Our simulation-training rooms let trainees handle virtual objects, but their hands close on nothing. We need a force-feedback haptic glove for the right hand that lets the wearer feel where an object is.

1. Supply 150 gloves a year.
2. Let all five digits move freely, and stop each one where it meets a virtual object. Each digit must be able to press with 20 N at its pad, all five at once, for as long as the wearer keeps the grip.
3. The wearer must always be able to open the hand, also when the power fails.
4. The hand must be able to close round a large ball. With the finger off it, the point where a finger is stopped must move over the whole knuckle travel within 1.5 s.
5. Report where each digit is and how hard its pad presses.
6. One size must fit hands 170 to 200 mm long and 75 to 95 mm wide.
7. No tether, and nothing worn on the forearm. Run 4 hours on a charge, and charge from micro-USB.
8. Carry our existing tracker: a disc 100 mm across and 42 mm high, 89 g. Its base has a central 1/4-20 UNC socket, 5.5 mm deep, and a 5 mm locating hole 14 mm from it. Its face needs a clear view. It must come off by hand.
9. Weigh at most 650 g with the tracker, and stand at most 60 mm above the back of the hand, tracker included.
10. The maker is a small electromechanical workshop. It will build no moulds or press tools for this product, and one person assembles each glove at a bench.

## Design

**1. What 20 N at the pad does to a knuckle**

The middle finger sets the load. With its linkage fully out, the fingertip's pivot is 132 mm from the hinge over the knuckle. The moment is at most 20 N x 0.132 m = 2.6 N m. The index finger has 2.1 N m, the thumb 1.8 N m. Any part that holds a finger back must carry this, and let go at once when the hand opens.

**2. Place a stop; don't drive the finger**

- A motor geared straight to the knuckle loses. At 1 A, a motor small enough for the hand gives 34 N mm, so it needs nearly 80:1 more. The wearer would then drag that train at every movement. Five motors holding at 1 A would also empty a 750 mAh pack in 9 minutes.
- Instead, a tendon runs from a sector of 10.5 mm radius at the knuckle to a slider on the back of the hand. Closing the finger draws the slider forward until it meets the head of a hollow screw. The motor only moves that screw. Opening moves the slider away from it, so the stop can't hold the hand shut, powered or not.
- The tendon carries 2,640 / 10.5 = 250 N. It is 1.2 mm stainless rope with a ferrule good for 900 N.
- The screw is 6-32 UNC. Its lead angle is atan(0.794 / (π x 2.98)) = 4.8 degrees, so it locks at any thread friction above about 0.073. PTFE grease gives about 0.1, and a grip needs no current.
- At the neck the screw carries 250 N on 3.4 mm², or 74 MPa.
- At 1,000 rpm the stop moves 13 mm/s. The 90 degrees of knuckle travel take 16.5 mm, or 1.25 s.

**3. A finger linkage that grows**

There is no room for hinges between the fingers, so each hinge sits above the hand. The middle finger's is 14 mm ahead of the wearer's own knuckle and 39.5 mm above it. From there to the tip of a straight 90 mm finger is 86 mm, and 121 mm once the knuckle bends 60 degrees. A bar of fixed length would drag the cup about 35 mm along the finger. So an inner link slides out of each shell: 37 mm on the index, 48 on the middle, 40.5 on the ring finger, and 27.5 on little finger and thumb.

**4. Keep the telescope sliding under load**

- Fully out, the ring finger's link has only 8 mm between its supports. The front one carries 20 x 65.3 / 8 = 163 N, the rear one 143 N. A plain slide at a friction of 0.2 would drag with 61 N and jam.
- Each link therefore runs on four 2 x 6 x 2.5 mm ball bearings, two in the shell's mouth and two in the link's tail. Races of hard stainless strip, 0.3 mm thick, cover the outer end of the stroke, where the load is greatest.
- The middle link bends most at the front rollers: 20 N x 63 mm gives about 19 MPa. Its rear 28 mm is therefore solid but for a groove and the rollers' pockets, and only the front is hollow.
- The pad in the tip faces the tip's pivot, so a press doesn't roll the tip.

**5. Five equal drives in 22 mm lanes**

- A 10 x 12 mm gearmotor with an encoder lies under the screw, and a 1:1 gear pair joins them. Each drive is 20 mm wide over its feet.
- The bronze nut runs in a 7 x 11 x 3 mm ball bearing and bears on a 5 x 10 x 4 mm thrust bearing. Both sit in a one-piece case, so the tendon's pull closes inside it and never reaches the gears.
- The motor can push the stop with 107 N. It needn't advance against a full press, only back off from one. At a friction of 0.1 it does that under about 700 N, and at 0.15 under about 247 N.
- Each finger also turns 10 degrees to either side. The tendon passes an eye on that axis, so side play barely changes its length.

**6. The thumb**

The thumb uses the same drive on a bracket that swings 70 degrees beside the thumb's root, with 45 degrees of spread. Without spread it bends in a plane through the swing's axis, so its grip then doesn't turn the swing.

**7. Carry the fingers' pull to the wrist**

A plate on the back of the hand takes the drives. Three keels, 1.6 mm thick, stand between them and lead the moment back to the battery pocket's flanged front wall and its side walls, then to the wrist strap. The two edges beside the hand stand 95.4 mm apart; palm strap and glove take 3.6 mm of that. A palm strap closes below.

**8. The tracker goes on the outer edge**

On top it would stand over 90 mm above the hand. On the little finger's side its rim stays below the covers. An adapter slides onto a 52 mm dovetail and clicks; a tab releases it. The tripod screw stands 4.55 mm into the 5.5 mm socket.

**9. Power, sensing and leads**

- A two-cell pack, 7.4 V and 750 mAh, lies under the board. Foam, 3 mm thick and squeezed to 2, holds it and lets it swell.
- Five linear sensors read the sliders. Seven rotary ones read the tips and the thumb's swing and spread. A film under each pad reads the press.
- Each digit has one 12-way plug. Its lead hangs in a loop at the knuckle, and a flat flex rolls in the link's groove. The thumb's leads run through its hollow mount.

**Making**

- Housings, shells, inner links, the thumb's knuckle link, cases and covers: powder-printed PA12, which needs no tools at 150 a year. Walls are mostly 1.2 mm, pin bores are reamed, and hollows get an opening for the powder. Chassis, covers, adapter, shells, trays and tips are painted.
- Stop screws and the knuckle, tip and thumb pins: turned 303 stainless. Nuts: phosphor bronze, turned and hobbed. Pinions: 7075 aluminium, turned and hobbed. Sliders and the fingers' knuckle links: 7075, milled.
- Hinge leaves, races and rail spring: laser-cut stainless.
- Pads and straps: cut from sheet and webbing.
- Bought: motors, bearings, sensors, pack, ropes, springs, dowels, connectors, screws and the knitted glove.

**Assembly and service**

1. Fit nut, bearings, pinion, motor and screw into each case.
2. Build shell, knuckle link, inner link and tip. The tray clicks on from below.
3. Pin each digit to its drive, draw the tendon taut with the digit straight, swage the ferrule and close the drive.
4. Sew the wrist strap to the chassis, and screw on the fingers from below. Pin on the thumb.
5. Fit pack, board and plugs, then the two covers.
6. Add hand pad, glove and palm strap, and slide on the tracker.

With the palm strap undone, the glove folds aside and bares the screws.

**Check against the brief**

- No moulds or press tools: met, as all made parts are printed, machined or cut. For 150 a year, about three a week, one person's hours per glove have to be timed.
- 20 N on every digit: tendon (250 of 900 N), screw (74 MPa, where 303 yields near 190) and rollers meet it on paper; the thrust bearing's static rating is to be checked against 250 N. The ring finger's front rollers carry 163 N of about 198 N static. For a squeeze of seconds the printed parts are to be tested: the chassis is estimated at 35 MPa with all five digits pressing, where the print breaks at 42 to 48. A full grip that is held for long is missed, since the print takes only about 21 MPa as a lasting load. The fingers' knuckle links are therefore milled from 7075: in print the index finger's would bear an estimated 18 MPa, but the middle finger's carries a higher pull and would pass 21 MPa, at 18 x 2.6 / 2.1 = 22 MPa. The keels and pocket walls must be aluminium too. How they are fastened, and a size that keeps the print below 21 MPa within the 75 g still free under the mass limit, have to be worked out. The model that follows has neither these metal keels and walls nor the sensors and wider edges asked for below, and no glove is released until it has them all. The middle finger's inner link stays printed; at about 19 MPa it is close to the 21, and is to be tested under a lasting press.
- Grip held without current: met while the thread's friction stays above 0.073.
- Hand can always open: met, as opening draws the slider off its stop.
- Digits free, and stopped at the object: partly missed. A fist is out of reach without jointed shells, and only closing at the knuckle is stopped. Telescopes, tips, side play and the thumb's swing and spread run free; whether they need stops too has to be worked out.
- Large ball: to be tested on hands.
- Stop moved in 1.5 s: 1.25 s at the motor's free speed. The greased screw may cost a sixth of that speed, to be tested.
- Position and press reported: the films read 0.2 to 20 N, which only just spans the press, so their calibration at 20 N is to be tested; position partly missed. Twelve axes and five pads are read, but not the fingers' side play or the telescopes. Each telescope needs a travel sensor and each finger's side hinge a rotary one; their room, leads and plug contacts have to be worked out.
- Hand width: missed by about 3 mm at 95 mm, as strap and glove leave 95.4 - 3.6 = 91.8 mm, so the widest hand is squeezed. The edges must stand 95 + 3.6 = 98.6 mm apart, and the thumb's clearance beside them has to be checked, as has the hold on a 75 mm hand, which then has 98.6 - 3.6 - 75 = 20 mm to spare. Hand length: to be tested.
- No tether, micro-USB: to be tested. The cover has the plug's window and the board its socket, but the board's radio and charger aren't drawn and must be laid out first.
- Nothing on the forearm: met, as the glove ends in a cuff with a 30 mm strap round the wrist, and the tail of the thumb's drive only stands beside it.
- 4 hours: 0.75 Ah / 0.15 A = 5 h; the mean current is an estimate, to be tested.
- Tracker: fit (4.8 mm pin in the 5 mm hole, screw as above) and release by hand (the tab) met; its view past a spread little finger is to be tested.
- Mass: estimated at 530 to 575 g with the tracker as modelled. The metal keels and walls, added sensors and wider edges must share the 650 - 575 = 75 g left, to be weighed.
- Height: met, 51 mm of the 60 allowed.

Weak spots that stay open:

- The straight shells stop the hand from making a fist or gripping a thin handle, and the shorter ring and little fingers stay slightly bent when the hand opens. So the digits don't move quite freely: is that enough for your virtual objects, or do you need a fist, which takes jointed shells?
- The stop feels soft, because the chassis gives by an estimated 6 mm at the pads under a full grip. The metal keels must stiffen it; how far has to be worked out.
- At the longest reach the motor can push a finger back with only 107 x 10.5 / 132 = 8.5 N. Must your objects push back harder?
- At a thread friction of 0.15 the motor just fails to back off from a full press at the longest reach, 247 N against 251 N, so the grease must be kept up, at an interval that holds its friction between 0.073 and 0.15 and is still to be found.
- The tracker's rim hangs about 15 mm below the palm. Would it strike anything in your rooms?

design.py (build123d, millimetres) builds the pieces and their assembly, and ends with product, the parts list, where each made piece names the folder of its shop programs. Its other words: bodies: what moves as one, the first standing still; joins: how the copies of a body hold; joints: a tree, each at 0 in the pose drawn; stops: copies that meet at the end of a range; couples: gears, screws, belts and cables; springs: their two ends; cables: drawn only; order: each copy with the way it comes from, and how far; show: about six seconds of the product at work; stands: false if it is held, hung or bolted down; slings: cloth or cord fast to two bodies; bends: pressed aside as the other moves; yearly: how many are made in a year; spec: the ratings, loads, sizes and flows of such a product; drives: what moves each axis; tools: tool points with their payload. Part 1 of 4:

FILE: design.py
"""Force-feedback glove, right hand, with a tracking puck on its outer edge."""

import math
from collections import namedtuple
from functools import cache

from build123d import *


ADD, CUT, COMMON = Mode.ADD, Mode.SUBTRACT, Mode.INTERSECT

# The hand's frame: X toward the fingers, Y toward the thumb, Z out of the back of the hand
HAND_PITCH, HAND_HEIGHT = 48, 100.4
WALL, PLAY = 1.2, 0.25
PIN_D, RUN_BORE, PRESS_BORE, SLIP_BORE = 3, 3.07, 2.97, 3.02
DOWEL_D, DOWEL_BORE, DOWEL_RUN_BORE = 2, 1.97, 2.07
PIN_FLAT = 1  # from the axis of a sensor's pin
LEAD_IN = 0.3
SMALL_SCREW, SMALL_PILOT, SMALL_CLEAR = 1.6, 1.25, 1.9
SCREW, SCREW_PILOT, SCREW_CLEAR, SCREW_HEAD = 2.2, 1.75, 2.5, 4.7
SMALL_LENGTH, SCREW_LENGTH, SCREW_SEAT, BOSS_D = 6, 8, 1.6, 5.2

# Shells: length, height of the link's back at the mouth, and rise of the slide;
# the link's length behind the mouth, its stroke, its depth
Shell = namedtuple("Shell", "length mouth rise tail stroke depth drop scoop")
SHELLS = {"Index": Shell(59, 14, 0, 51.5, 37, 8.6, 5.5, 26), "Middle": Shell(73, 14, 0, 65.5, 48, 8.6, 5.5, 36),
          "Ring": Shell(65, 15.4, 9, 57, 40.5, 8.6, 0, 30), "Short": Shell(52, 13, 9, 44, 27.5, 9.6, 0, 0)}
# Digits: knuckle's place, shell, and the pose: bend of the knuckle, stroke of the link, angle of the tip
Digit = namedtuple("Digit", "x y z shell bend out tip")
PITCH = 22
DIGITS = {
    "index": Digit(60, 1.5 * PITCH, 14.5, "Index", 8, 0.5, 12),
    "middle": Digit(63, 0.5 * PITCH, 17.5, "Middle", 2, 0.5, 16),
    "ring": Digit(64, -0.5 * PITCH, 20, "Ring", 32.5, 9, 8),
    "little": Digit(60, -1.5 * PITCH, 17, "Short", 59, 21, 3),
    "thumb": Digit(16, 29.5, 0, "Short", 3, 6, 6),  # along its swing's axis and out from it
}
FINGERS = list(DIGITS)[:4]
STRAIGHT = 22  # slope of a shell over a straight finger
BEND, THUMB_BEND, SIDE_PLAY, SPREAD = 90, 60, 10, 22.5
TIP_UP, TIP_DOWN = 10, 75
# The thumb swings about an axis that runs beside its root, turned out and down; its dip is counted from the plane of the hand
SWING_AT, SWING_TOE, SWING_PITCH, THUMB_DIP, DIP_RANGE = (-29, 50, -38), 10, 22, 35, (-10, 60)
SWING_OUT, SWING_IN = THUMB_DIP - DIP_RANGE[0], DIP_RANGE[1] - THUMB_DIP

# Shell, about the knuckle's axis
SHELL_TOP, SHELL_SEAM, SHELL_FLOOR = 17, 9.5, -5
SHELL_FLAT, SHELL_HALF, SHELL_BEVEL, SHELL_EDGE = 5, 9.7, 2.5, 0.6
ROOT_LENGTH, ROOT_HALF, LEAF_END, ABUTMENT = 6.4, 5.1, 5.6, 10  # the leaves end on abutments in the skirts
EYE_R, LEAF_T = 5, 1
LEAF_DOWEL = (2.6, 6.9)
TENDON_D, TENDON_HOLE, SECTOR_R, SECTOR_RIM, SECTOR_HALF, SECTOR_END = 1.2, 1.4, 10.5, 11, 1.8, 215
NIPPLE_X, NIPPLE_D, NIPPLE_LENGTH = 4, 3, 8  # the barrel on the tendon's end
TRAY_BARB, TRAY_BARB_X, TRAY_BARB_Z, TRAY_BARB_W = 0.6, (21, -16), (6.5, 8.7), 5  # from the rear and from the mouth
SCOOP_R, SCOOP_TOP, SCOOP_RAMP, SHELF_HALF, THIN_WALL = 9.5, -1.8, 10, 3.5, 0.9
ROLLER, ROLLER_TRACK, ROLLER_BALL, ROLLER_Y, ROLLER_IN, ROLLER_ROOM = (2, 6, 2.5), 4, 1, 1.25, 4.4, 0.15  # MR62
ROLLER_R, FRONT_AXLE, REAR_AXLE = ROLLER[1] / 2, 16, 10
RACE, RACE_OVERRUN, RACE_BRIDGE, BED_T, BED_WEB, BED_SOLID = (29, 7.6, 0.3), 1.5, 2, 1.6, 2, 10
LEAD_WAY, PLUG_BAY, GRIP, GRIP_SEAT = (7.25, 6), (10, 18), (1.2, 2, 3), 1.8  # the digit lead's way into the shell, its plug's bay and its silicone grips
LOOP_OUT, LOOP_IN, LOOP_HOLE, LOOP_SLOT = (50, 40.5), 2.4, 3.4, 1.4  # the index finger's lead loops over its knuckle, from the cover to the shell
KNUCKLE_PIN_D, PIN_HEAD_D, PIN_HEAD_T = 2.95, 5, 1
CLIP_GROOVE_D, CLIP_GROOVE_W, PIN_TAIL = 2.3, 0.7, 1  # DIN 6799
KNUCKLE_GRIP = 2 * (ROOT_HALF + LEAF_T) + 0.3

# Knuckle link
SIDE_X, BARREL_R, YOKE_Z, SHOULDER_HALF = -15, 3.3, (-5, 3.5), 4.2
CHEEK = (SECTOR_HALF + PLAY, ROOT_HALF - PLAY)

# Inner link, from its back at the shell's mouth
LINK_NOSE, LINK_EYE, BELLY_X, LINK_STEP = 3, 10.5, (-20, -27, -31), 0.3
LINK_FLAT, LINK_HALF, LINK_CREASE, LINK_DEPTH, LINK_BELLY = 2.3, 5.2, -5.5, -8.6, -11.4
TRUCK, TRUCK_TOP, TRUCK_AXLE, LINK_WALL, LINK_SOLID, FLEX_GROOVE, POWDER_WAY = 6.5, -0.4, (2.2, -2.4), 1.5, 28, 2.4, 4.4
TONGUE_HALF, TONGUE_R, NOTCH_R, TOOTH_HALF, LINK_WAY = 2, 4.4, 3, 12, (-3, -6.3)

# Tip housing, about its pivot
TIP_TOP, TIP_FLAT, THUMB_SIZE = 8.8, 4.8, 1.25
TIP_HALF, TIP_WAIST = 10.7, -9  # its sides are crowned and widest here
TIP_SIDE = [(-9.5, TIP_TOP), (27.5, TIP_TOP), (30.8, -5.9), (25.5, -13.4), (16.6, -20.2), (10, -12.2), (-3.5, -12.2)]
CUP, CUP_SLOPE, CUP_W, CUP_H, CUP_LENGTH = (15, -6), 32, 19, 17, 19
SLOT_FRONT, SLOT_TOP, SLOT_EDGE, LIP_REAR = 6, 2.1, 0.4, -4.2
PAD_SLOPE, PAD_DROP = 49, 22.6  # the pad faces the pivot, so a press on it doesn't roll the tip
FILM_D, FILM_T, FILM_TAIL_W, FINGER_PAD_D, FINGER_PAD_T = 7.6, 0.4, 6.4, 4.5, 1  # the pad lies within the film's live spot, 5 across
TIP_PIN, TIP_PIN_END, TIP_PIN_JOURNAL, TIP_PIN_FLAT, TIP_LEAD_IN = 15, -7.6, 3.1, 5.4, 0.6
TIP_KNURL, THUMB_KNURL = (5.6, 9.6), (10, 16)  # along a pin, from its flat end
THUMB_PIN, THUMB_PIN_FLAT = 21, 2.8
PULL_D, PULL_DRILL, PULL_DEPTH, PULL_RUN_OUT = 1.6, 1.25, 3, 0.8  # M1.6 for drawing the tip's pin
POT, POT_T, POT_ROTOR = 9, 2.2, 5
POT_SEAT = POT / 2 + 0.2
TIP_POT_Y = -TONGUE_HALF - PLAY - POT_T - 0.1

# Drive: along the tendon, from its eye on the side axis
DRIVE_SLOPE, EYE_THROAT, EYE_FLARE, EYE_BACK = 9, 1.5, 8, -0.5
EYE_Z = (SECTOR_R + SIDE_X * math.sin(math.radians(DRIVE_SLOPE))) / math.cos(math.radians(DRIVE_SLOPE))
PER_DEGREE = math.radians(SECTOR_R)
MODULE, TEETH, PRESSURE, BACKLASH, GEAR_W, CENTRES = 0.5, 21, 20, 0.04, 3, 10.55
GEAR_D = MODULE * (TEETH + 2)
GEAR_X, MOTOR_FACE, BULKHEAD_T = -24.5, -26.3, 1.5
NUT_HUB, NUT_SPIGOT = (6.98, 7), (4.97, 8.2)  # diameter, and end from the gear's rear face
NUT_CHAMFER, STOP_CHAMFER = 0.2, 0.5
PINION_HUB, PINION_LENGTH, SET_SCREW_Z, SET_SCREW = 7, 7, 5, (2, 2.5)
RADIAL, RADIAL_X, RADIAL_RACES = (7, 11, 3), -21, (8.2, 8.8)  # MR117
THRUST, THRUST_WASHER = (5, 10, 4), 1.2  # F5-10M
THRUST_X = GEAR_X + NUT_HUB[1]
STOP_D, STOP_LEAD, STOP_LENGTH, STOP_HEAD, STOP_RELIEF = 3.5, 0.794, 21.5, (5, 3), (2.5, 1.5)  # a hollow 6-32 UNC screw with a square head
SLIDER, SLIDER_Z, EAR_T, EAR_Z = 8, (-3.1, 5.7), 1.5, 2.1
FERRULE, FERRULE_SEAT = (2.5, 6), (2.6, 2.5)  # diameter and length, as swaged
ROD, ROD_LENGTH, ROD_SEAT, ROD_BORE, ROD_WALL = (5.9, 3.9), 30, 3, 2.1, 1.9
SPRING_D, SPRING_WIRE, SPRING_FREE = 4, 0.3, 35
TRACK, LEVER_W, LEVER_DEPTH = (27, 7, 2.2), 1.5, 1.2  # the knuckle's linear sensor
MOTOR_W, MOTOR_H, GEARHEAD, MOTOR_CAN, ENCODER, MOTOR_SHAFT, MOTOR_BOSS, MOTOR_SEAT = 10, 12, 9, 15, 4, 10, 4, 4.02  # N20
LID_X, LID_FLOOR, LID_EAR, LID_WALL, LID_SCREW_X = (-54.8, -24.8), (-4.4, -3.35), -2.9, 1, -32.5
# The case, in the knuckle's frame
CASE_X, CASE_Z, NOSE_X, NOSE_BACK, NOSE_HALF, LUG_T, SIDE_PIN, EYE_TOP = -58, -16.3, -18.7, -27, 4.8, (4.5, 3.5), 16, 10.2
CASE_FEET, FOOT_D, FOOT_DEPTH = [(-46, -7.5), (-46, 7.5), (-23.5, 0)], 5, 7.2
GRIP_AT, GRIP_BOSS = (-21.3, 7.4, -1), 3.8

# Chassis and covers, in the hand's frame
PLATE_Z, SIDE_Y, PAD_T = (-6, -4.4), 45.4, 3
PLATE_FRONT, CROSS_RIB_X, RIB_T, GUSSET, GUSSET_W = 43, 5, 2, 3, 5
COLUMN_X, KEEL_T, KEEL_TOP = 28, 1.6, -5  # the keels' height is from the knuckles
POCKET_FLANGE, LEDGE_T = (6, 4), 2.4  # width and depth of the flange on the cell pocket's front wall, and its side walls under the board
# Across the housings from the middle outward, where they leave the wrist cover: valley, flat, valley, flat, shoulder
ROOT_ROW = [(0, 34.2), (3, 37), (19, 36), (22, 32.6), (25, 34), (41, 31), (SIDE_Y, 26)]
NOSE_X_ROW, NOSE_FLAT, NOSE_BEVEL = 66, 2.4, 1.1
NOSES = {"index": (65.5, 35.5), "middle": (65.5, 37.5), "ring": (60.5, 34), "little": (59.5, 30.6)}
NOSE_VALLEYS, NOSE_SHOULDER, SLIT_X, SLIT_W = (20, 21.5, 19.5), 15, 46, 1
# The band's rear edge, where the four scales begin
BAND_ROW = [(-14, 0, 38.5), (-17, 10.4, 41), (-17, 11.6, 41), (-16, 22, 36), (-19, 32.4, 37), (-19, 33.6, 36.6), (-19.5, 46.2, 25.5)]
BAND_STEP, SCALE_STEP, SCALE_END, REAR_SLOPE, COVER_REAR = 0.6, 1, (-34, 37), 58, -64
VENT_W, VENT_MARGIN = 1.2, 1.8  # a slit ahead of each flank of a scale
BOARD_X, BOARD_HALF, BOARD_Z, BOARD_T, BOARD_CORNER = (-42, -14.6), 42, 16.2, 1.2, (2.5, 6)
BOARD_HOLES, BOARD_HOLE_D = [(-25, -32), (-25, 32)], 2.7
CELL_SIZE, CELL_X, CELL_Z, CELL_ROOM = (31, 52, 11), -30.5, 3.2, 0.5  # two 503048 with their protection board, tabs and wrap
CELL_PAD = (20, 36, 3)
USB_X, USB_WINDOW, LAMP, LAMP_BORE, LIGHT_PIPE = -35, (11, 9), (-16.8, BOARD_Z + BOARD_T + 0.8), 1.97, (2.06, 4)
SWITCH_AT, SWITCH_SIZE, KNOB, SWITCH_TRAVEL = (-25.4, 39.9), (6.7, 2.6, 1.4), (1.3, 1.55, 0.8), 1.5  # PCM12
CAP, CAP_FLANGE, CAP_Y = (3.6, 4), (6.6, 5.6), (41.4, 43.4, 44.4, 48.7)
USB_Y, USB_SOCKET, USB_MOUTH, USB_TONGUE = 41.5, (7.5, 5, 2.6), (6.9, 4.4, 1.9), (3.7, 3.5, 0.6)  # width, depth, height
# Sockets on the board: length, width, height, and the height with the plug in
Socket = namedtuple("Socket", "length width height mated")
DIGIT_SOCKET, SENSOR_SOCKET, CELL_SOCKET = Socket(14, 2.9, 4.25, 6.3), Socket(5, 2.9, 4.25, 6.3), Socket(12, 2, 7, 8.5)  # JST SH 12 and 3 ways; Pico-Lock 2.0, 4 ways, lying down
FLEX_SOCKET = Socket(5.4, 1.75, 2.7, 4.3)  # JST SUR, 4 ways, lying down on the flex in a shell
SOCKET_X, SOCKET_WALL = -17.8, 0.4
SOCKETS = {name: (SOCKET_X, -33.5 + 16 * k) for k, name in enumerate([*FINGERS[::-1], "thumb"])}
SWING_SOCKET_AT, CELL_SOCKET_AT = (-24.5, 17), (-31.5, -1)
GROMMET_AT, GROMMET, GROMMET_SEAT = (-10.5, 42.2), (3.2, 4.6, 3), 4.4  # where the thumb's leads go down into its pylon
WING_Y, WING_BOSS_Y = (-46.2, -44.2), -50.5
WING_BOSS = [(-53.5, -4.6), (-37.5, -4.6), (-35, -18), (-47.5, -34), (-54.5, -21)]
RAIL_X, RAIL_Z, RAIL_H, RAIL_FLARE, RAIL_GAP, RAIL_LEAD = (-16, 36), (-19.5, -6.5), 2.6, 1.5, 0.5, (4, 1.5)
BOW_X, BOW_FOOT, BOW_ANGLE, BOW_W, BOW_T, BOW_R, BOW_FREE, BOW_BED = -9, 5, 7.5, 8, 0.4, 4, 8, 1.6  # the leaf that presses the dovetail's flanks together
LATCH_X, LATCH_Z, LATCH_SLOT, LATCH_TAB = (-24, 4), (-29, -26.6), 2.4, 7
BARB_X, BARB, BARB_Y, LUG_LENGTH = -13, 1.1, (-50.5, -47.6), 7
STRAP_X, STRAP_W, STRAP_T, STRAP_BAR, STRAP_BARS = 2, 18, 1, 6, (-37, -22)
EDGE_Y, EDGE_Z = (51.2, 53.2), (-14, -11.5, -6.5)
SWING_X, SWING_LUG, SWING_R, SWING_WEB, SWING_WAY = (-43, -10.5), 5, 5.5, 3.7, (-32, -24.5)  # along the swing's axis
# The hollow pylon that carries the swing, seen along its axis and from the side
PYLON_END, PYLON_SIDE, PYLON_WALL = [(-SWING_R, 0), (-15.5, 42), (0, 42), (SWING_R, 7), (SWING_R, 0)], [(-47, 0), (-47, 5), (-17, 42), (14, 42), (-4, 5), (-4, 0)], 1.3
PYLON_WEBS, WEB_HOLE, PYLON_LIP = (6, 12), (42.8, -13), 2.8  # the lip beside the barrel ends above the swing's axis
THUMB_PLATE, THUMB_HALF, THUMB_FLOOR, DUCT_HALF = 4.8, 12.3, 1, 2.5
THUMB_SCREW_Z, EDGE_BEAM_X = -12.5, -10

# Puck
PUCK_AT, PUCK_TOE, PUCK_TURN = (20, -55, -13), 8, -59
PUCK_VALLEY = [(14, 27), (20, 26.7), (26, 25.9), (32, 24.5), (37, 22.6), (40.5, 19.8), (42, 16.5), (42, 12.5), (41, 7), (39, 2.5), (37, 0)]
PUCK_PRONG = [(14, 27), (20, 27.2), (27, 29.8), (33, 35.2), (38.5, 40.4), (44, 42.3), (48.8, 39.5), (49.8, 32), (47, 19), (41, 5), (37, 0)]
PRONG_FULL, PRONG_FOOT, BUTTON_R, WINDOW_R = 13, 37, 16, 3.2
PRONG_CAP, SEAM_W = 3.5, 0.3
TRIPOD_D, TRIPOD_PITCH, TRIPOD_DEPTH, TRIPOD_LENGTH, ADAPTER_WEB, PUCK_PIN = 6.35, 1.27, 5.5, 6.35, 1.8, (14, 4.8)  # 1/4-20 UNC socket, screw and locating pin, ISO 1222
ADAPTER_SIDE = [(-36.3, -4.6), (-24, 0), (8, 8), (34, 8), (43, -1), (43, -20), (34, -29), (-24, -29), (-33.9, -18)]

# Glove
KNIT, CUFF_AT, CUFF_TILT, CUFF_SIZE, CUFF_LENGTH = 0.8, (-85, -12), 20, (64, 48), 32
HEM_X, HEM_T, WELT_R, WELT_ANGLES = (-1.5, 0.9), 1.4, 0.6, (225, 315)  # the cuff's rolled hem, and the seams along each stall
WRIST_STRAP_W, WRIST_STRAP_T, WRIST_LAP, ARCH_ROOM, ARCH_T = 30, 1.5, 120, 2.5, 1.4
PALM_TAILS, HOOK_T = (34, 4), 2  # the palm strap's ends, where they lie back on it under the palm
SEAM_X, SEAM_HOLES, SEAM_HOLE_D = (26, 31), (-6, -2, 2, 6), 1.5  # where the wrist strap is sewn to the chassis
PALM_TOP = PLATE_Z[0] - PAD_T
# x, height of the middle, tilt, width, thickness
PALM_ROWS = [(-43, -27.5, 12, 73, 45), (-24, -29.5, 0, 80, 41), (0, -27.5, 0, 84, 37), (22, -27.5, 0, 84, 37), (40, -25, 0, 84, 32), (52, -23.5, 0, 84, 25)]
# the hand's own knuckles, where the stalls begin, and their radius there
STALLS = {"index": ((44, 30, -23), 9.6), "middle": ((49, 10.5, -22), 9.6), "ring": ((46, -10, -23), 9.4), "little": ((40, -29, -25), 9), "thumb": ((-28, 22, -33), 13)}
THUMB_JOINT, THUMB_R = (-3, 47, -57), 12


def tan(degrees):
    return math.tan(math.radians(degrees))


def polar(r, degrees, centre=(0, 0)):
    return centre[0] + r * math.cos(math.radians(degrees)), centre[1] + r * math.sin(math.radians(degrees))


# Frames
X, Y, Z, BACK, NEAR, DOWN = (1, 0, 0), (0, 1, 0), (0, 0, 1), (-1, 0, 0), (0, -1, 0), (0, 0, -1)
HERE = Location()
HAND = Pos(0, 0, HAND_HEIGHT) * Rot(0, -HAND_PITCH, 0)
CUFF = Pos(CUFF_AT[0], 0, CUFF_AT[1]) * Rot(0, CUFF_TILT, 0)
PUCK_SEAT = Pos(*PUCK_AT) * Rot(0, 0, PUCK_TOE) * Rot(90, 0, 0)
PUCK = PUCK_SEAT * Rot(0, 0, PUCK_TURN)
ALONG_Y, ALONG_X = Rot(-90, 0, 0), Rot(0, 90, 0)
SWING_AXIS = Pos(*SWING_AT) * Rot(0, 0, SWING_TOE) * Rot(0, SWING_PITCH, 0)
THUMB_PLANE = SWING_AXIS * Rot(-THUMB_DIP, 0, 0)  # the thumb bends in a plane through its swing's axis, so its grip doesn't turn the swing
UPSIDE_DOWN = Rot(180, 0, 0)
DRIVE = Pos(SIDE_X, 0, EYE_Z) * Rot(0, -DRIVE_SLOPE, 0)


def spindle(x, z=0):
    """On the tendon's line, or under it: z runs forward, x down."""
    return DRIVE * Plane((x, 0, z), x_dir=(0, 0, -1), z_dir=(1, 0, 0)).location


NUT, PINION, MOTOR = spindle(GEAR_X), spindle(GEAR_X, -CENTRES), spindle(MOTOR_FACE, -CENTRES)


def size_of(name):
    return THUMB_SIZE if name == "thumb" else 1


def finger_cup(size):
    return Pos(size * CUP[0], 0, size * CUP[1]) * Rot(0, -CUP_SLOPE, 0)


def lip(size):
    """The film's seat, with z toward the tip's pivot."""
    return Rot(0, -PAD_SLOPE, 0) * Pos(0, 0, -size * PAD_DROP - FINGER_PAD_T - FILM_T)


def base(name):
    d = DIGITS[name]
    place = Pos(d.x, d.y, d.z)
    return THUMB_PLANE * place * ALONG_Y if name == "thumb" else place


def track(shell):
    return Pos(shell.length, 0, shell.mouth) * Rot(0, -shell.rise, 0)


def shell_of(name):
    return base(name) * Rot(0, STRAIGHT + DIGITS[name].bend, 0)


def link_of(name):
    return shell_of(name) * track(SHELLS[DIGITS[name].shell]) * Pos(DIGITS[name].out, 0, 0)


def eye_of(name):
    return link_of(name) * Pos(LINK_EYE, 0, -SHELLS[DIGITS[name].shell].drop)


def tip_of(name):
    return eye_of(name) * Rot(0, DIGITS[name].tip, 0)


def spot(frame, *point):
    return (frame * Pos(*point)).position


# Features: each is a sketch and an extrusion in the part that is being built
def drawn(plane, outline, depth, at, mode):
    """The outline is a list of corners, or a centre and a diameter."""
    plane = Plane(at * plane.location)
    with BuildSketch(plane) as sketch:
        if isinstance(outline, list):
            Polygon(*outline, align=None)
        else:
            with Locations(outline[0]):
                Circle(outline[1] / 2)
    extrude(sketch.sketch, depth, dir=plane.z_dir, mode=mode)


def across(outline, ys, mode=ADD, at=HERE):
    """An outline in x and z, between two values of y."""
    drawn(Plane.XZ.offset(-max(ys)), outline, max(ys) - min(ys), at, mode)


def along(outline, xs, mode=ADD, at=HERE):
    """An outline in y and z, between two values of x."""
    drawn(Plane.YZ.offset(min(xs)), outline, max(xs) - min(xs), at, mode)


def upright(outline, zs, mode=ADD, at=HERE):
    """An outline in x and y, between two values of z."""
    drawn(Plane.XY.offset(min(zs)), outline, max(zs) - min(zs), at, mode)


def rectangle(us, vs):
    return [(us[0], vs[0]), (us[1], vs[0]), (us[1], vs[1]), (us[0], vs[1])]


def block(xs, ys, zs, mode=ADD, at=HERE):
    upright(rectangle(xs, ys), zs, mode, at)


def either(half):
    return -half, half


def both_sides(half):
    """A symmetric outline from its half on +y."""
    return [*half, *((-y, z) for y, z in reversed(half) if y)]


def fan(start, end, r, centre=(0, 0)):
    """A wedge between two angles that holds the whole sector of radius r."""
    return [centre, *(polar(1.2 * r, start + (end - start) * k / 4, centre) for k in range(5))]


def turned(profile, mode=ADD, at=HERE):
    """A profile in radius and z, revolved about z."""
    with BuildSketch(Plane(at * Plane.XZ.location)) as sketch:
        Polygon(*profile, align=None)
    revolve(sketch.sketch, Axis(at.position, Plane(at).z_dir), mode=mode)


def bore(at, d, depth, lead=LEAD_IN):
    """A hole along +z of a frame, with its lead-in."""
    turned([(0, 0), (d / 2 + lead, 0), (d / 2, lead), (d / 2, depth), (0, depth)], CUT, at)


def facet(*corners, inset=0, sides=(1, -1)):
    """Takes off what lies outside the plane through three corners, on both sides of y = 0."""
    for side in sides:
        a, b, c = (Vector(x, side * y, z) for x, y, z in corners)
        normal = (b - a).cross(c - a).normalized()
        normal *= math.copysign(1, normal.Y * side)
        split(bisect_by=Plane(a - normal * inset, z_dir=normal), keep=Keep.BOTTOM)


def inside(outline, wall):
    """An open outline that runs clockwise, moved in by the wall."""
    points = [Vector(*p) for p in outline]
    normals = [Vector((b - a).Y, -(b - a).X).normalized() for a, b in zip(points, points[1:])]
    pairs = zip(normals[:1] + normals, normals + normals[-1:])
    return [tuple(p + (m + n) * (wall / (1 + m.dot(n))))[:2] for p, (m, n) in zip(points, pairs)]


def ruled(rows):
    return Solid.make_loft([Wire.make_polygon(row) for row in rows], ruled=True)


# ---- Digits
ROOF = [(-SHELL_HALF, SHELL_SEAM), (-SHELL_FLAT, SHELL_TOP), (SHELL_FLAT, SHELL_TOP), (SHELL_HALF, SHELL_SEAM)]
TRAY = both_sides([(SHELL_HALF, SHELL_SEAM), (SHELL_HALF, SHELL_FLOOR + SHELL_BEVEL), (SHELL_HALF - SHELL_BEVEL, SHELL_FLOOR)])
SKIRT = (SHELL_HALF - 2.5, SHELL_HALF - WALL - 0.15)
TRAY_FLOOR = SHELL_FLOOR + WALL


def link_section(depth, grown=0):
    return both_sides([(LINK_FLAT + 0.6 * grown, grown), (LINK_HALF + grown, LINK_CREASE + 0.3 * grown), (LINK_HALF + grown, depth - grown)])


def belly(shell):
    """Only the short link hangs deeper than its race."""
    return LINK_BELLY if shell.depth > -LINK_DEPTH else LINK_DEPTH


def lead_side(kind):
    return 1 if kind == "Index" else -1


# The telescope runs on four ball bearings. The finger's press puts the link's underside on the pair in the shell's mouth,
# and the pair in the link's tail under the shell's roof
ROOF_RACE_Z = TRUCK_AXLE[1] + ROLLER_R


def front_axle(shell):
    """In the track's frame."""
    z, rise = -shell.depth - ROLLER_R, math.radians(shell.rise)
    return Pos((z * math.sin(rise) - ROLLER_IN) / math.cos(rise), 0, z)


def rear_axle(shell):
    """In the link's frame."""
    return Pos(TRUCK_AXLE[0] - shell.tail, 0, TRUCK_AXLE[1])


def roof_race(shell):
    return Pos(rear_axle(shell).position.X + shell.stroke + RACE_OVERRUN - RACE[0], 0, ROOF_RACE_Z)


def link_race(shell):
    return Pos(front_axle(shell).position.X - shell.stroke - RACE_OVERRUN, 0, -shell.depth)


def race_seat(at):
    block((-0.1, RACE[0] + 0.1), either(RACE[1] / 2 + 0.1), (-0.1, RACE[2]), CUT, at)


def out_stop(shell):
    return TRUCK - shell.tail + shell.stroke


def tray_barbs(shell):
    return [(x, x + TRAY_BARB_W) for x in (TRAY_BARB_X[0], shell.length + TRAY_BARB_X[1])]


def scoop(shell, grown, mode):
    """Room under the tray for the finger's middle joint."""
    if shell.scoop:
        r, end = SCOOP_R + grown, shell.scoop + SCOOP_RAMP
        turned([(0, -1), (r, -1), (r, shell.scoop), (r + SHELL_FLOOR - SCOOP_TOP - 1, end), (0, end)], mode, Pos(shell.length, 0, SCOOP_TOP - SCOOP_R) * ALONG_X.inverse())


def chin(shell, grown=0):
    """The tray's floor rises over the chamfer under its mouth."""
    return [(shell.length - 4 - grown, SHELL_FLOOR), (shell.length - 4 - grown, TRAY_FLOOR + grown), (shell.length, TRAY_FLOOR + 1.3 + grown), (shell.length, SHELL_FLOOR)]


def flex_way(shell):
    """Where the flex crosses from its socket to the tray's shelf, in the track's frame."""
    rise = math.radians(shell.rise)
    return Pos((PLUG_BAY[1] + 1.2 - shell.length - shell.depth * math.sin(rise)) / math.cos(rise), 0, -shell.depth - PLAY)


@cache
def make_shell(kind):
    """The bevelled upper half: it carries the tendon's sector, the rear rollers' race and the front rollers' axle."""
    shell, near = SHELLS[kind], lead_side(kind)
    slide, front, guide, nipple_half = track(shell), shell.length - WALL, LINK_HALF + PLAY, NIPPLE_LENGTH / 2 + PLAY
    tall, bed = (-30, 30), either(RACE[1] / 2 + 0.1)
    with BuildPart() as skirts:  # they run from the leaves' abutments to the mouth, down to the tray's floor
        for side in (1, -1):
            thick = (side * guide, side * SKIRT[1])
            block((0, front), [side * y for y in SKIRT], tall)
            block((0, ABUTMENT), thick, tall)
            across([(0, SHELL_FLOOR), (0, 1), (ABUTMENT, 1), (shell.length / 2 + ABUTMENT, TRAY_FLOOR + 1), (shell.length / 2 + ABUTMENT, SHELL_FLOOR)], thick)
            block((-shell.tail - 9, -shell.tail), (side * nipple_half, side * SKIRT[1]), tall, at=slide)  # the link's inner stop
            block((-shell.tail, 0), thick, (LINK_CREASE - 1, LINK_CREASE + 0.3), at=slide)
            block((out_stop(shell) - TRUCK, 5), thick, tall, at=slide)
        block((0, PLUG_BAY[1]), (near * guide, near * SKIRT[1]), (LEAD_WAY[1] - FLEX_SOCKET.length / 2 - 1, SHELL_SEAM))
        block((out_stop(shell), 5), either(SKIRT[1]), (LINK_CREASE, tall[1]), at=slide)  # the truck's corners meet this haunch
        block((-shell.tail - 9, 0), bed, (ROOF_RACE_Z, ROOF_RACE_Z + BED_T), at=slide)
        block((-shell.tail - 9, 0), either(BED_WEB / 2), (ROOF_RACE_Z, tall[1]), at=slide)
        block((out_stop(shell) - BED_SOLID, 0), either(SKIRT[1]), (ROOF_RACE_Z, tall[1]), at=slide)
        along([*inside(TRAY, WALL + 0.15), *ROOF], (LEAF_END, front), COMMON)
        block((front - 0.15, front), either(SHELL_HALF), (SHELL_FLOOR, SHELL_SEAM), CUT)
        across(chin(shell, 0.15), either(SHELL_HALF), CUT)
        scoop(shell, THIN_WALL + 0.15, CUT)
    with BuildPart() as part:
        along(ROOF, (0, shell.length))
        chamfer([edge for edge in part.edges() if edge.center().Z > SHELL_SEAM + 1 and not 0.1 < edge.center().X < front], SHELL_EDGE)
        along(inside([(-SHELL_HALF - 0.6, SHELL_SEAM - 1), *ROOF[1:3], (SHELL_HALF + 0.6, SHELL_SEAM - 1)], WALL), (WALL, front), CUT)
        block((WALL, ROOT_LENGTH), either(SHELL_FLAT - SHELL_EDGE), (SHELL_SEAM, SHELL_TOP - WALL))
        block((0, ROOT_LENGTH), either(ROOT_HALF), (TRAY_FLOOR, SHELL_TOP - WALL))
        add(skirts.part)
        for side in (1, -1):  # room for the knuckle link's cheeks
            room = (side * SECTOR_HALF, side * ROOT_HALF)
            across(((0, 0), 2 * (EYE_R + 0.3)), room, CUT)
            block((-12, 0), room, either(EYE_R + 0.3), CUT, Rot(0, -STRAIGHT - BEND, 0))
        with BuildSketch(Plane.XZ) as sector:
            Circle(SECTOR_RIM)
            Polygon(*fan(90, SECTOR_END, SECTOR_RIM), align=None, mode=COMMON)
            Circle(-TRAY_FLOOR)
        extrude(sector.sketch, SECTOR_HALF, both=True)
        with BuildSketch(Plane.XZ) as groove:
            Circle(SECTOR_RIM + 1)
            Circle(SECTOR_R - TENDON_D / 2, mode=CUT)
            Polygon(*fan(90, SECTOR_END + 5, SECTOR_RIM + 1), align=None, mode=COMMON)
        extrude(groove.sketch, (TENDON_HOLE + 0.1) / 2, both=True, mode=CUT)
        # The tendon's hole, the seat of its nipple and the nipple's way in
        nipple, seat, r = Pos(NIPPLE_X, 0, SECTOR_R), either(nipple_half), NIPPLE_D / 2 + 0.1
        along(((0, 0.1), TENDON_HOLE + 0.2), (-NIPPLE_X - 0.5, 0), CUT, nipple)
        across(((0.1, 0), 2 * r), seat, CUT, nipple)
        block((0.1, NIPPLE_D), seat, either(r), CUT, nipple)
        block((ROOT_LENGTH, ROOT_LENGTH + 2 * r + 0.2), seat, (SHELL_FLOOR, SECTOR_R + r), CUT)
        # The lead's groove, the seat of its grip, the bay of its plug and the flex's way down
        y, z = near * LEAD_WAY[0], LEAD_WAY[1]
        block((LEAF_END, PLUG_BAY[0]), (y - near * GRIP[0] / 2, near * SHELL_HALF), [z + v for v in either(GRIP[0] / 2 + 0.05)], CUT)
        along(((y, z), GRIP_SEAT), (PLUG_BAY[0] - GRIP[2] - 0.5, PLUG_BAY[0]), CUT)
        block(PLUG_BAY, (y - near * GRIP[1] / 2, near * SKIRT[1]), [z + v for v in either(FLEX_SOCKET.length / 2 + 0.15)], CUT)
        block((PLUG_BAY[1], PLUG_BAY[1] + FLEX_GROOVE), (near * guide, near * SKIRT[0]), ((slide * flex_way(shell)).position.Z - 0.5, SHELL_SEAM), CUT)
        if kind == "Index":
            upright(((LOOP_IN, y), GRIP[1]), (SHELL_SEAM - 1, SHELL_TOP), CUT)
        for xs in tray_barbs(shell):
            for side in (1, -1):
                block((xs[0] - 0.15, xs[1] + 0.15), [side * y for y in SKIRT], (TRAY_BARB_Z[0] - 0.05, TRAY_BARB_Z[1]), CUT)
        along(link_section(belly(shell), 0.3), (out_stop(shell), 5), CUT, slide)
        race_seat(slide * roof_race(shell))
        for at, d, depth in shell_bores(shell):
            bore(at, d, depth, 0.2)
    return part.part


def shell_bores(shell):
    """For the knuckle's pin, the leaves' pin and the front rollers' axle: frame, diameter, depth."""
    return [(at * Pos(0, -half, 0) * ALONG_Y, d, 2 * half)
            for at, d, half in ((HERE, PIN_D, SECTOR_HALF), (Pos(LEAF_DOWEL[0], 0, LEAF_DOWEL[1]), DOWEL_BORE, ROOT_HALF), (track(shell) * front_axle(shell), DOWEL_BORE, SKIRT[1]))]


@cache
def make_tray(kind):
    """The lower half, which clicks onto the skirts; its shelf carries the flex, and the link's tail when the finger opens."""
    shell, slide = SHELLS[kind], track(SHELLS[kind])
    front, shelf, run = shell.length - WALL, -shell.depth - PLAY, (-shell.tail + 1, front_axle(shell).position.X - ROLLER_R - 0.4)
    with BuildPart() as inner:
        block(run, either(SHELF_HALF), (shelf - THIN_WALL, shelf), at=slide)
        block(run, either(THIN_WALL / 2), (-30, shelf), at=slide)
        block(either(FLEX_GROOVE / 2), (lead_side(kind) * FLEX_GROOVE / 2, lead_side(kind) * SHELF_HALF), (-THIN_WALL, 0), CUT, slide * flex_way(shell))
        across(chin(shell), either(SHELL_HALF))
        scoop(shell, THIN_WALL, ADD)
        along(TRAY, (0, shell.length), COMMON)
    with BuildPart() as part:
        along(TRAY, (0, shell.length))
        along(inside(TRAY, WALL), (0, front), CUT)
        add(inner.part)
        across([(shell.length - 4, SHELL_FLOOR), (shell.length, SHELL_FLOOR), (shell.length, SHELL_FLOOR + 1.3)], either(SHELL_HALF), CUT)
        scoop(shell, 0, CUT)
        wall, nose, (low, high) = SHELL_HALF - WALL, SKIRT[1] - TRAY_BARB, TRAY_BARB_Z
        for xs in tray_barbs(shell):
            for side in (1, -1):
                along([(side * wall, low), (side * nose, low), (side * nose, low + 0.5), (side * wall, high)], xs)
        along(link_section(belly(shell), 0.3), (-5, 5), CUT, slide)
        block((front - 1, shell.length), either(LINK_HALF + 0.3), (shell.mouth + LINK_CREASE - 1, SHELL_SEAM), CUT)
        block((0, 7.8), either(ROOT_HALF + LEAF_T + 0.3), (SHELL_FLOOR, TRAY_FLOOR + 1), CUT)
    return part.part


@cache
def make_race():
    """A fork of hard strip with one prong for each roller."""
    with BuildPart() as part:
        with BuildSketch():
            with Locations((RACE[0] / 2, 0)):
                RectangleRounded(*RACE[:2], 0.5)
            with Locations((-RACE_BRIDGE, 0)):
                SlotOverall(2 * RACE[0], FLEX_GROOVE, mode=CUT)
        extrude(amount=RACE[2])
    return part.part


LEAF_CORNERS = [polar(EYE_R, 147), (0, SHELL_SEAM - 0.3), (LEAF_END, SHELL_SEAM - 0.3), (LEAF_END, TRAY_FLOOR), polar(EYE_R, -78)]


@cache
def make_leaf():
    """Bright hinge leaf, one on each side of a shell's root; its front edge passes the knuckle's thrust to the skirt."""
    with BuildPart() as part:
        with BuildSketch() as outline:
            Polygon(*LEAF_CORNERS, align=None)
            Circle(EYE_R)
            fillet([v for v in outline.vertices() if math.hypot(v.X, v.Y) > EYE_R + 1], 1)
            Circle(PIN_D / 2, mode=CUT)
            with Locations(LEAF_DOWEL):
                Circle(DOWEL_D / 2, mode=CUT)
        extrude(amount=LEAF_T)
    return part.part


@cache
def make_knuckle_pin():
    r, end = KNUCKLE_PIN_D / 2, KNUCKLE_GRIP + CLIP_GROOVE_W + PIN_TAIL
    with BuildPart() as part:
        turned([(0, -PIN_HEAD_T), (PIN_HEAD_D / 2, -PIN_HEAD_T), (PIN_HEAD_D / 2, 0), (r, 0), (r, end - LEAD_IN), (r - LEAD_IN, end), (0, end)])
        turned(rectangle((CLIP_GROOVE_D / 2, PIN_D), (KNUCKLE_GRIP, KNUCKLE_GRIP + CLIP_GROOVE_W)), CUT)
    return part.part


@cache
def make_knuckle_link(swing=SIDE_PLAY, seat=PIN_D):
    """Turns sideways on the drive's nose until one of its shoulders meets it, and carries the knuckle's pin and its two stops."""
    angle = math.radians(swing)
    shoulder = SIDE_X - (SIDE_X - NOSE_X - SHOULDER_HALF * math.sin(angle)) / math.cos(angle)
    with BuildPart() as part:
        upright(((SIDE_X, 0), 2 * BARREL_R), YOKE_Z)
        upright([(x, side * y) for side in (1, -1) for x, y in [(shoulder, SHOULDER_HALF), (SIDE_X + 1, CHEEK[1]), (0, CHEEK[1])][::side]], YOKE_Z)
        across(((0, 0), 2 * EYE_R), either(CHEEK[1]))
        across([(SIDE_X + BARREL_R + 0.5, YOKE_Z[1]), (SIDE_X / 2, EYE_R), (0, EYE_R), (0, YOKE_Z[1])], either(CHEEK[1]))
        across(((0, 0), 2 * (SECTOR_RIM + 0.4)), either(CHEEK[0]), CUT)
        block((-SECTOR_RIM - 0.5, 0), either(CHEEK[0]), (0, EYE_R + 1), CUT)  # opens the slot upward for the milling cutter
        with BuildPart():  # the sector's end meets this web over a straight finger, the shell's root over a closed one
            block((-SECTOR_RIM - 1, 0), either(CHEEK[0]), (YOKE_Z[0], 0))
            block((-15, 0), either(CHEEK[1]), (0, 10), CUT, Rot(0, 180 + STRAIGHT - SECTOR_END, 0))
            block(either(15), either(CHEEK[1]), (TRAY_FLOOR, 10), CUT, Rot(0, STRAIGHT + BEND, 0))
        bore(Pos(0, -CHEEK[1], 0) * ALONG_Y, RUN_BORE, 2 * CHEEK[1])
        bore(Pos(SIDE_X, 0, YOKE_Z[1]) * Rot(180, 0, 0), seat, YOKE_Z[1] - YOKE_Z[0])
    return part.part


@cache
def make_inner_link(kind):
    """As long as its shell allows, with a truck for two rollers at its tail, and an eye whose notch ends the tip's travel."""
    shell = SHELLS[kind]
    tail, under, eye, axle = -shell.tail, -shell.depth, (LINK_EYE, -shell.drop), rear_axle(shell)
    with BuildPart() as part:
        along(link_section(LINK_BELLY), (tail, LINK_NOSE))
        across([(tail, 0), (LINK_NOSE, 0), (LINK_NOSE, LINK_DEPTH), (BELLY_X[0], belly(shell)), (BELLY_X[1], belly(shell)), (BELLY_X[2], under), (tail, under)], either(LINK_HALF), COMMON)
        block((tail, front_axle(shell).position.X + 1), either(LINK_HALF), (under, LINK_CREASE))
        block((tail, LINK_NOSE), either(RACE[1] / 2 + 0.2), (LINK_BELLY, under), CUT)
        for y in either(LINK_HALF):  # the band under the crease is set in
            block((tail + TRUCK, LINK_NOSE), (y - LINK_STEP, y + LINK_STEP), (LINK_BELLY, LINK_CREASE - 1), CUT)
        # The truck, the race's seat, the groove and hollow in which the flex rolls, and the powder's way out
        block((tail, tail + TRUCK), either(LINK_HALF), (under, TRUCK_TOP))
        for side in (1, -1):
            pocket = (side * (ROLLER_Y - ROLLER_ROOM), side * (ROLLER_Y + ROLLER[2] + ROLLER_ROOM))
            across(((0, 0), 2 * (ROLLER_R + PLAY)), pocket, CUT, axle)
            block(either(ROLLER_R + PLAY), pocket, (0, ROLLER_R), CUT, axle)
        race_seat(link_race(shell))
        block((tail, tail + TRUCK), either(FLEX_GROOVE / 2), (under, under + RACE[2]), CUT)
        block((tail + TRUCK, LINK_NOSE - 2.5), either(FLEX_GROOVE / 2), (under, -LINK_WALL), CUT)
        along(link_section(LINK_DEPTH, -LINK_WALL), (tail + LINK_SOLID, LINK_NOSE - 2.5), CUT)
        block((LINK_NOSE - 2.5 - POWDER_WAY, LINK_NOSE - 2.5), either(POWDER_WAY / 2), (under, LINK_CREASE), CUT)
        block((LINK_NOSE - 2.5, LINK_NOSE), (2 * LINK_WAY[0] + TONGUE_HALF, -TONGUE_HALF), [LINK_WAY[1] + z for z in either(0.6)], CUT)
        # The tongue and its eye
        across([(LINK_NOSE, 0), polar(TONGUE_R, 130, eye), polar(TONGUE_R, -100, eye), (LINK_NOSE, LINK_DEPTH + 1)], either(TONGUE_HALF))
        across((eye, 2 * TONGUE_R), either(TONGUE_HALF))
        across(fan(CUP_SLOPE - TIP_DOWN - TOOTH_HALF, CUP_SLOPE + TIP_UP + TOOTH_HALF, TONGUE_R, eye), either(TONGUE_HALF), CUT)
        across((eye, 2 * NOTCH_R), either(TONGUE_HALF))
        for at, d, depth in link_bores(shell):
            bore(at, d, depth, 0.2)
    return part.part


def link_bores(shell):
    """For the tip's pin and the rear rollers' axle: frame, diameter, depth."""
    return [(at * Pos(0, half, 0) * Rot(90, 0, 0), d, 2 * half) for at, d, half in ((Pos(LINK_EYE, 0, -shell.drop), PRESS_BORE, TONGUE_HALF), (rear_axle(shell), DOWEL_BORE, LINK_HALF))]


def tip_width(size, z):
    """Half the tip's width at a height: an arc from the flat's edge, upright at the waist."""
    rise, drop = size * (TIP_HALF - TIP_FLAT), TIP_TOP - size * TIP_WAIST
    r = (rise ** 2 + drop ** 2) / (2 * rise)
    return size * TIP_HALF - r + math.sqrt(r ** 2 - (z - size * TIP_WAIST) ** 2)


def tip_bores(size):
    """The pin's bore through one cheek and the link's slot, and its journal's blind bore in the other: frame, diameter, depth."""
    mouth = tip_width(size, 0)
    return [(Pos(0, y, 0) * Rot(90, 0, 0), d, depth) for y, d, depth in ((mouth, RUN_BORE, mouth), (TIP_POT_Y, DOWEL_RUN_BORE, TIP_POT_Y - TIP_PIN_END + 0.4))]

@cache
def make_tip(size=1):
    """Wedge over the fingertip, slotted on both sides, with a lip under the finger's pad."""
    def grown(x, z):
        return max(x, size * x), min(z, size * z)

    def corner(x, y, z):
        return grown(x, z)[0], size * y, grown(x, z)[1]

    cup, seat, clear, wide = finger_cup(size), lip(size), TONGUE_HALF + PLAY, either(size * TIP_HALF + 1)
    heights = (TIP_TOP, size * TIP_WAIST, size * TIP_SIDE[4][1] - 1)
    with BuildPart() as slot:
        block((-50, size * SLOT_FRONT), wide, (-30, size * SLOT_TOP), at=cup)
        block((size * LIP_REAR, 30), wide, (-30, 0), CUT, seat)
    with BuildPart() as part:
        with BuildSketch(Plane.YZ) as section:
            with BuildLine():
                sides = [ThreePointArc(*((side * tip_width(size, z), z) for z in heights)) for side in (1, -1)]
                for end in (0, 1):
                    Line(*(arc @ end for arc in sides))
            make_face()
        extrude(section.sketch, 50, both=True)
        across([grown(*point) for point in TIP_SIDE], wide, COMMON)
        facet(corner(27, TIP_FLAT, TIP_TOP), corner(19.5, 9.8, -2.3), corner(30.8, 4, -5.9))
        facet(corner(25.5, 4.5, -13.4), corner(16.6, 6, -20.2), corner(14, 10, -14.5))
        add(slot.part, mode=CUT)
        rim = [edge for edge in part.edges(Select.LAST) if abs(edge.center().Y) > size * TIP_FLAT and spot(seat.inverse(), *edge.center()).Z > 0.1]
        chamfer(rim, SLOT_EDGE)
        with BuildSketch(Plane(cup * Plane.YZ.location)) as mouth:
            SlotOverall(size * CUP_W, size * CUP_H)
        extrude(mouth.sketch, -50, mode=CUT)
        with BuildSketch(Plane(cup * Plane.YZ.location)) as end:
            SlotOverall(size * CUP_W, size * CUP_H)
            split(bisect_by=Plane.XZ)
        revolve(end.sketch, Axis(cup.position, Y), mode=CUT)
        # The link's eye, the tooth that stops it, and the room that the link sweeps
        with BuildPart(mode=CUT):
            across(((0, 0), 2 * (TONGUE_R + 0.4)), either(clear))
            across(fan(122, 345, 14), either(clear))
            across(fan(CUP_SLOPE - TOOTH_HALF, CUP_SLOPE + TOOTH_HALF, EYE_R + 1), either(clear), CUT)
            across(((0, 0), 2 * (NOTCH_R + 0.3)), either(clear))
            block((-20, 20), either(clear), (TIP_TOP - WALL, 30), CUT)
        with BuildPart(mode=CUT):
            along(both_sides([(LINK_FLAT + 0.4, TIP_TOP - WALL), (LINK_HALF + 0.4, 2), (LINK_HALF + 0.4, -20)]), (-14, 8))
            across(((0, 0), 2 * (LINK_EYE - LINK_NOSE - 0.4)), wide, CUT)
            across(fan(-50, 130, 25), wide, CUT)
        # The nose is hollow, and the film's flat tail runs up into it from the lip
        roof, foot = TIP_TOP - WALL, spot(seat, FILM_D / 2 + 1, 0, 0)
        across([(8, roof), grown(25, roof), grown(28.8, -5.5), (foot.X, foot.Z), (8, -3)], either(FILM_TAIL_W / 2 + 0.4), CUT)
        along(both_sides([(tip_width(size, z) - 1.5, z) for z in (roof, 4, -1)]), (8, size * 18), CUT)
        block((-14, POT_SEAT), (TIP_POT_Y - 0.05, -clear), (-POT, POT_SEAT), CUT, Rot(0, -CUP_SLOPE, 0))
        along(((-3.3, 2.5), 1.8), (2, 9), CUT)
        (frame, d, depth), journal = tip_bores(size)
        bore(frame * Pos(0, 0, -1), d, depth + 1, TIP_LEAD_IN + 1)
        bore(*journal)
    return part.part


@cache
def make_sensor_pin(length, flat, journal=0, pull=0):
    """Its flat, on +x, turns a position sensor; a journal passes through that to a bore beyond, and a thread in the other end draws the pin out."""
    r, end = PIN_D / 2, DOWEL_D / 2 if journal else PIN_D / 2
    with BuildPart() as part:
        turned([(0, 0), (end - LEAD_IN, 0), (end, LEAD_IN), *([(end, journal), (r, journal)] if journal else []), (r, length - LEAD_IN), (r - LEAD_IN, length), (0, length)])
        block((PIN_FLAT, PIN_D), either(PIN_D), (journal, flat), CUT)
        if pull:
            upright(((0, 0), PULL_D), (length - pull, length), CUT)
            upright(((0, 0), PULL_DRILL), (length - pull - PULL_RUN_OUT, length), CUT)
    return part.part


def make_thumb_pin():
    # Knurled where it sits in nylon; the knurl is left plain here
    return make_sensor_pin(THUMB_PIN, THUMB_PIN_FLAT)


def make_tip_pin():
    # Knurled where it sits in nylon; the knurl is left plain here
    return make_sensor_pin(TIP_PIN, TIP_PIN_FLAT, TIP_PIN_JOURNAL, PULL_DEPTH)


@cache
def make_finger_pad():
    with BuildPart() as part:
        upright(((0, 0), FINGER_PAD_D), (0, FINGER_PAD_T))
    return part.part


# ---- Drives
# The tendon runs through a hollow screw to a slider behind it. The finger draws the slider forward until it meets the screw's head;
# the motor turns the screw's nut, and so sets where that is.
LUG_Z = (YOKE_Z[0] - PLAY - LUG_T[0], YOKE_Z[1] + PLAY + LUG_T[1])
SIDE_PIN_TOP = LUG_Z[0] + SIDE_PIN
SIDE_BORE = (Pos(SIDE_X, 0, LUG_Z[0]), RUN_BORE, SIDE_PIN + 0.6)
SPREAD_POT_Z = SIDE_PIN_TOP - THUMB_PIN
ENCODER_X = MOTOR_FACE - GEARHEAD - MOTOR_CAN - 1
POCKET_HALF, TROUGH_HALF, GEAR_ROOM = MOTOR_W / 2 + 0.1, STOP_HEAD[0] / 2 + 0.2, GEAR_D + 0.7
LID_SCREWS = [DRIVE * Pos(LID_SCREW_X, y, LID_EAR) for _, y in CASE_FEET[:2]]
SPRING_SEAT = LID_X[1] - BULKHEAD_T


def stop_head(bend):
    """Where the screw's head meets the slider, with the knuckle at this bend."""
    return GEAR_X - STOP_HEAD[1] - (BEND - bend) * PER_DEGREE


TRACK_AT = DRIVE * Pos(stop_head(BEND / 2) - SLIDER / 2, -TROUGH_HALF - LID_WALL, 0)


@cache
def make_drive_case():
    """One piece from the side axis to the motor's cradle, so that the tendon's pull is closed in it and both gears are located from it."""
    thrust_end, face = THRUST_X + THRUST[2], RADIAL_X - 0.2
    with BuildPart() as part:
        block((-60, MOTOR_FACE), either(POCKET_HALF + WALL), (-30, LID_FLOOR[0]), at=DRIVE)
        for x, y in CASE_FEET[:2]:
            upright(((x, y), FOOT_D), (CASE_Z, 0))
        block((-60, LID_X[1]), either(PITCH / 2), (LID_FLOOR[0], 10), CUT, DRIVE)
        block((MOTOR_FACE - 2, LID_X[1]), either(GEAR_ROOM / 2 + WALL), (-30, LID_FLOOR[0]), at=DRIVE)
        block((LID_X[1] + 0.1, THRUST_X + 2), either(GEAR_ROOM / 2 + WALL), (-30, 0), at=DRIVE)
        block((LID_X[1], LID_X[1] + 0.1), either(GEAR_ROOM / 2 + WALL), (-30, LID_FLOOR[0]), at=DRIVE)
        block((THRUST_X, -5), either(NOSE_HALF), (-30, 0), at=DRIVE)
        block((CASE_X, NOSE_X), either(PITCH / 2), (CASE_Z, 20), COMMON)
        block((NOSE_BACK, NOSE_X), either(NOSE_HALF), (CASE_Z, LUG_Z[1]))
        turned([(0, face), (RADIAL[1] / 2 + WALL, face), (RADIAL[1] / 2 + WALL, THRUST_X), (THRUST[1] / 2 + WALL, thrust_end + 1), (STOP_D / 2 + 1.85, -4.5), (0, -4.5)], at=spindle(0))
        # The two lugs of the side play, and on the upper one the eye that keeps the tendon on their axis
        for zs in ((LUG_Z[0], YOKE_Z[0] - PLAY), (YOKE_Z[1] + PLAY, EYE_TOP)):
            upright(((SIDE_X, 0), 2 * BARREL_R), zs)
            upright([(NOSE_X - 1, -NOSE_HALF), (SIDE_X + 1, -3.1), (SIDE_X + 1, 3.1), (NOSE_X - 1, NOSE_HALF)], zs)
        with BuildSketch(Plane(DRIVE).offset(-TENDON_HOLE / 2 - 0.1)) as eye:
            with Locations((EYE_BACK + 1, 0)):
                Rectangle(8, 5)
            with Locations(*((EYE_BACK, y) for y in either(EYE_THROAT / 2 + EYE_FLARE))):
                Circle(EYE_FLARE, mode=CUT)
        extrude(eye.sketch, 6, mode=CUT)
        for side in (1, -1):  # slotted bosses for the digit lead's grip
            grip = Pos(GRIP_AT[0], side * GRIP_AT[1], GRIP_AT[2])
            upright(((0, 0), GRIP_BOSS), (-THIN_WALL, GRIP[2]), at=grip)
            block(either(GRIP_BOSS / 2), (side * (NOSE_HALF - GRIP_AT[1]), 0), (-THIN_WALL, GRIP[2]), at=grip)
            upright(((0, 0), GRIP_SEAT), (0, GRIP[2]), CUT, grip)
            block(either(GRIP[0] / 2 + 0.05), (-side * GRIP[0] / 2, side * GRIP_BOSS), (-THIN_WALL, GRIP[2]), CUT, grip)
        # Seats of the nut's bearings, and the screw's way; the thrust bearing finds its own centre
        turned([(0, -60), (GEAR_ROOM / 2, -60), (GEAR_ROOM / 2, face), (RADIAL[1] / 2 + LEAD_IN, face), (RADIAL[1] / 2, face + LEAD_IN), (RADIAL[1] / 2, RADIAL_X + RADIAL[2]),
                (THRUST[1] / 2 + 0.1, RADIAL_X + RADIAL[2]), (THRUST[1] / 2 + 0.1, thrust_end), (STOP_D / 2 + 0.3, thrust_end), (STOP_D / 2 + 0.3, -2.7), (0, -2.7)], CUT, spindle(0))
        # The motor's pocket and the seat of its boss; the pinion goes in from below
        block((-60, MOTOR_FACE), either(POCKET_HALF), (-CENTRES - MOTOR_H / 2 - 0.1, 0), CUT, DRIVE)
        bore(MOTOR, MOTOR_SEAT, BULKHEAD_T)
        block((LID_X[1], face), either(GEAR_ROOM / 2), (-30, 0), CUT, DRIVE)
        block((face, GEAR_X + PINION_LENGTH + 0.4), either(PINION_HUB / 2 + 0.4), (-30, -CENTRES), CUT, DRIVE)
        turned([(0, GEAR_W), (PINION_HUB / 2 + 0.4, GEAR_W), (PINION_HUB / 2 + 0.4, PINION_LENGTH + 0.4), (2, PINION_LENGTH + 0.4), (2, PINION_LENGTH + 1.8), (0, PINION_LENGTH + 1.8)], CUT, PINION)
        block((SIDE_X - POT / 2 - 0.1, NOSE_X), either(POT), (CASE_Z, SPREAD_POT_Z + POT_T + 0.2), CUT)  # room for the thumb's spread sensor
        bore(*SIDE_BORE)
        turned([(0, SIDE_BORE[2]), (RUN_BORE / 2, SIDE_BORE[2]), (0, SIDE_BORE[2] + RUN_BORE / 2 * tan(31))], CUT, SIDE_BORE[0])
        for x, y in CASE_FEET:
            bore(Pos(x, y, CASE_Z), SCREW_PILOT, FOOT_DEPTH)
        for at in LID_SCREWS:
            bore(at * Pos(0, 0, LID_FLOOR[0] - LID_EAR) * UPSIDE_DOWN, SMALL_PILOT, SMALL_LENGTH - 0.8)
    return part.part


@cache
def make_drive_lid():
    """Shuts the motor and the nut in; its trough keeps the screw from turning, and carries the slider's rod and the knuckle's sensor."""
    wall, rear = TROUGH_HALF + LID_WALL, stop_head(0) - SLIDER - 0.3
    post = (ROD[0] + ROD_WALL + 0.3, ROD[1] + ROD_WALL + 0.3)
    track_x = [stop_head(BEND / 2) - SLIDER / 2 + x for x in either(TRACK[0] / 2 + 0.1)]
    with BuildPart() as part:
        block(LID_X, either(POCKET_HALF + WALL), LID_FLOOR)
        block(LID_X, (-wall, -TROUGH_HALF), (LID_FLOOR[1], TRACK[1] + LID_FLOOR[1]))
        block(LID_X, (TROUGH_HALF, wall), (LID_FLOOR[1], EAR_Z - 0.2))
        block((LID_X[0], rear), (-wall, wall), (LID_FLOOR[1], TRACK[1] + LID_FLOOR[1]))
        for xs in ((LID_X[0], rear), (SPRING_SEAT, LID_X[1])):
            along([(TROUGH_HALF, LID_FLOOR[1]), (POCKET_HALF + WALL, LID_FLOOR[1]), (post[0], 0), post, (TROUGH_HALF, post[1])], xs)
        block((track_x[1], LID_X[1]), (-POCKET_HALF - WALL, -wall), (LID_FLOOR[1], 0))
        block((ENCODER_X - 1.6, ENCODER_X - 0.1), either(POCKET_HALF - 0.15), (LID_FLOOR[0] - 1.3, LID_FLOOR[0]))  # behind the motor
        for _, y in CASE_FEET[:2]:
            upright(((LID_SCREW_X, y), FOOT_D), (LID_FLOOR[0], LID_EAR))
            upright(((LID_SCREW_X, y), SMALL_CLEAR), (LID_FLOOR[0], LID_EAR), CUT)
        block(track_x, (-wall - TRACK[2] - 0.05, -wall), (LID_FLOOR[1], LID_EAR), CUT)
        block([stop_head(bend) - SLIDER / 2 + x for bend, x in zip((0, BEND), either(LEVER_W))], (-wall, -TROUGH_HALF), (-LEVER_W / 2 - 0.3, TRACK[1]), CUT)
        block((LID_X[0], rear), either(FERRULE[0] / 2 + PLAY), (-FERRULE[0] / 2 - PLAY, TRACK[1]), CUT)
        for frame in ROD_ENDS:
            bore(frame, DOWEL_BORE, ROD_SEAT, 0.2)
    return part.part


ROD_ENDS = [Pos(LID_X[0], *ROD) * ALONG_X, Pos(LID_X[1], *ROD) * ALONG_X.inverse()]
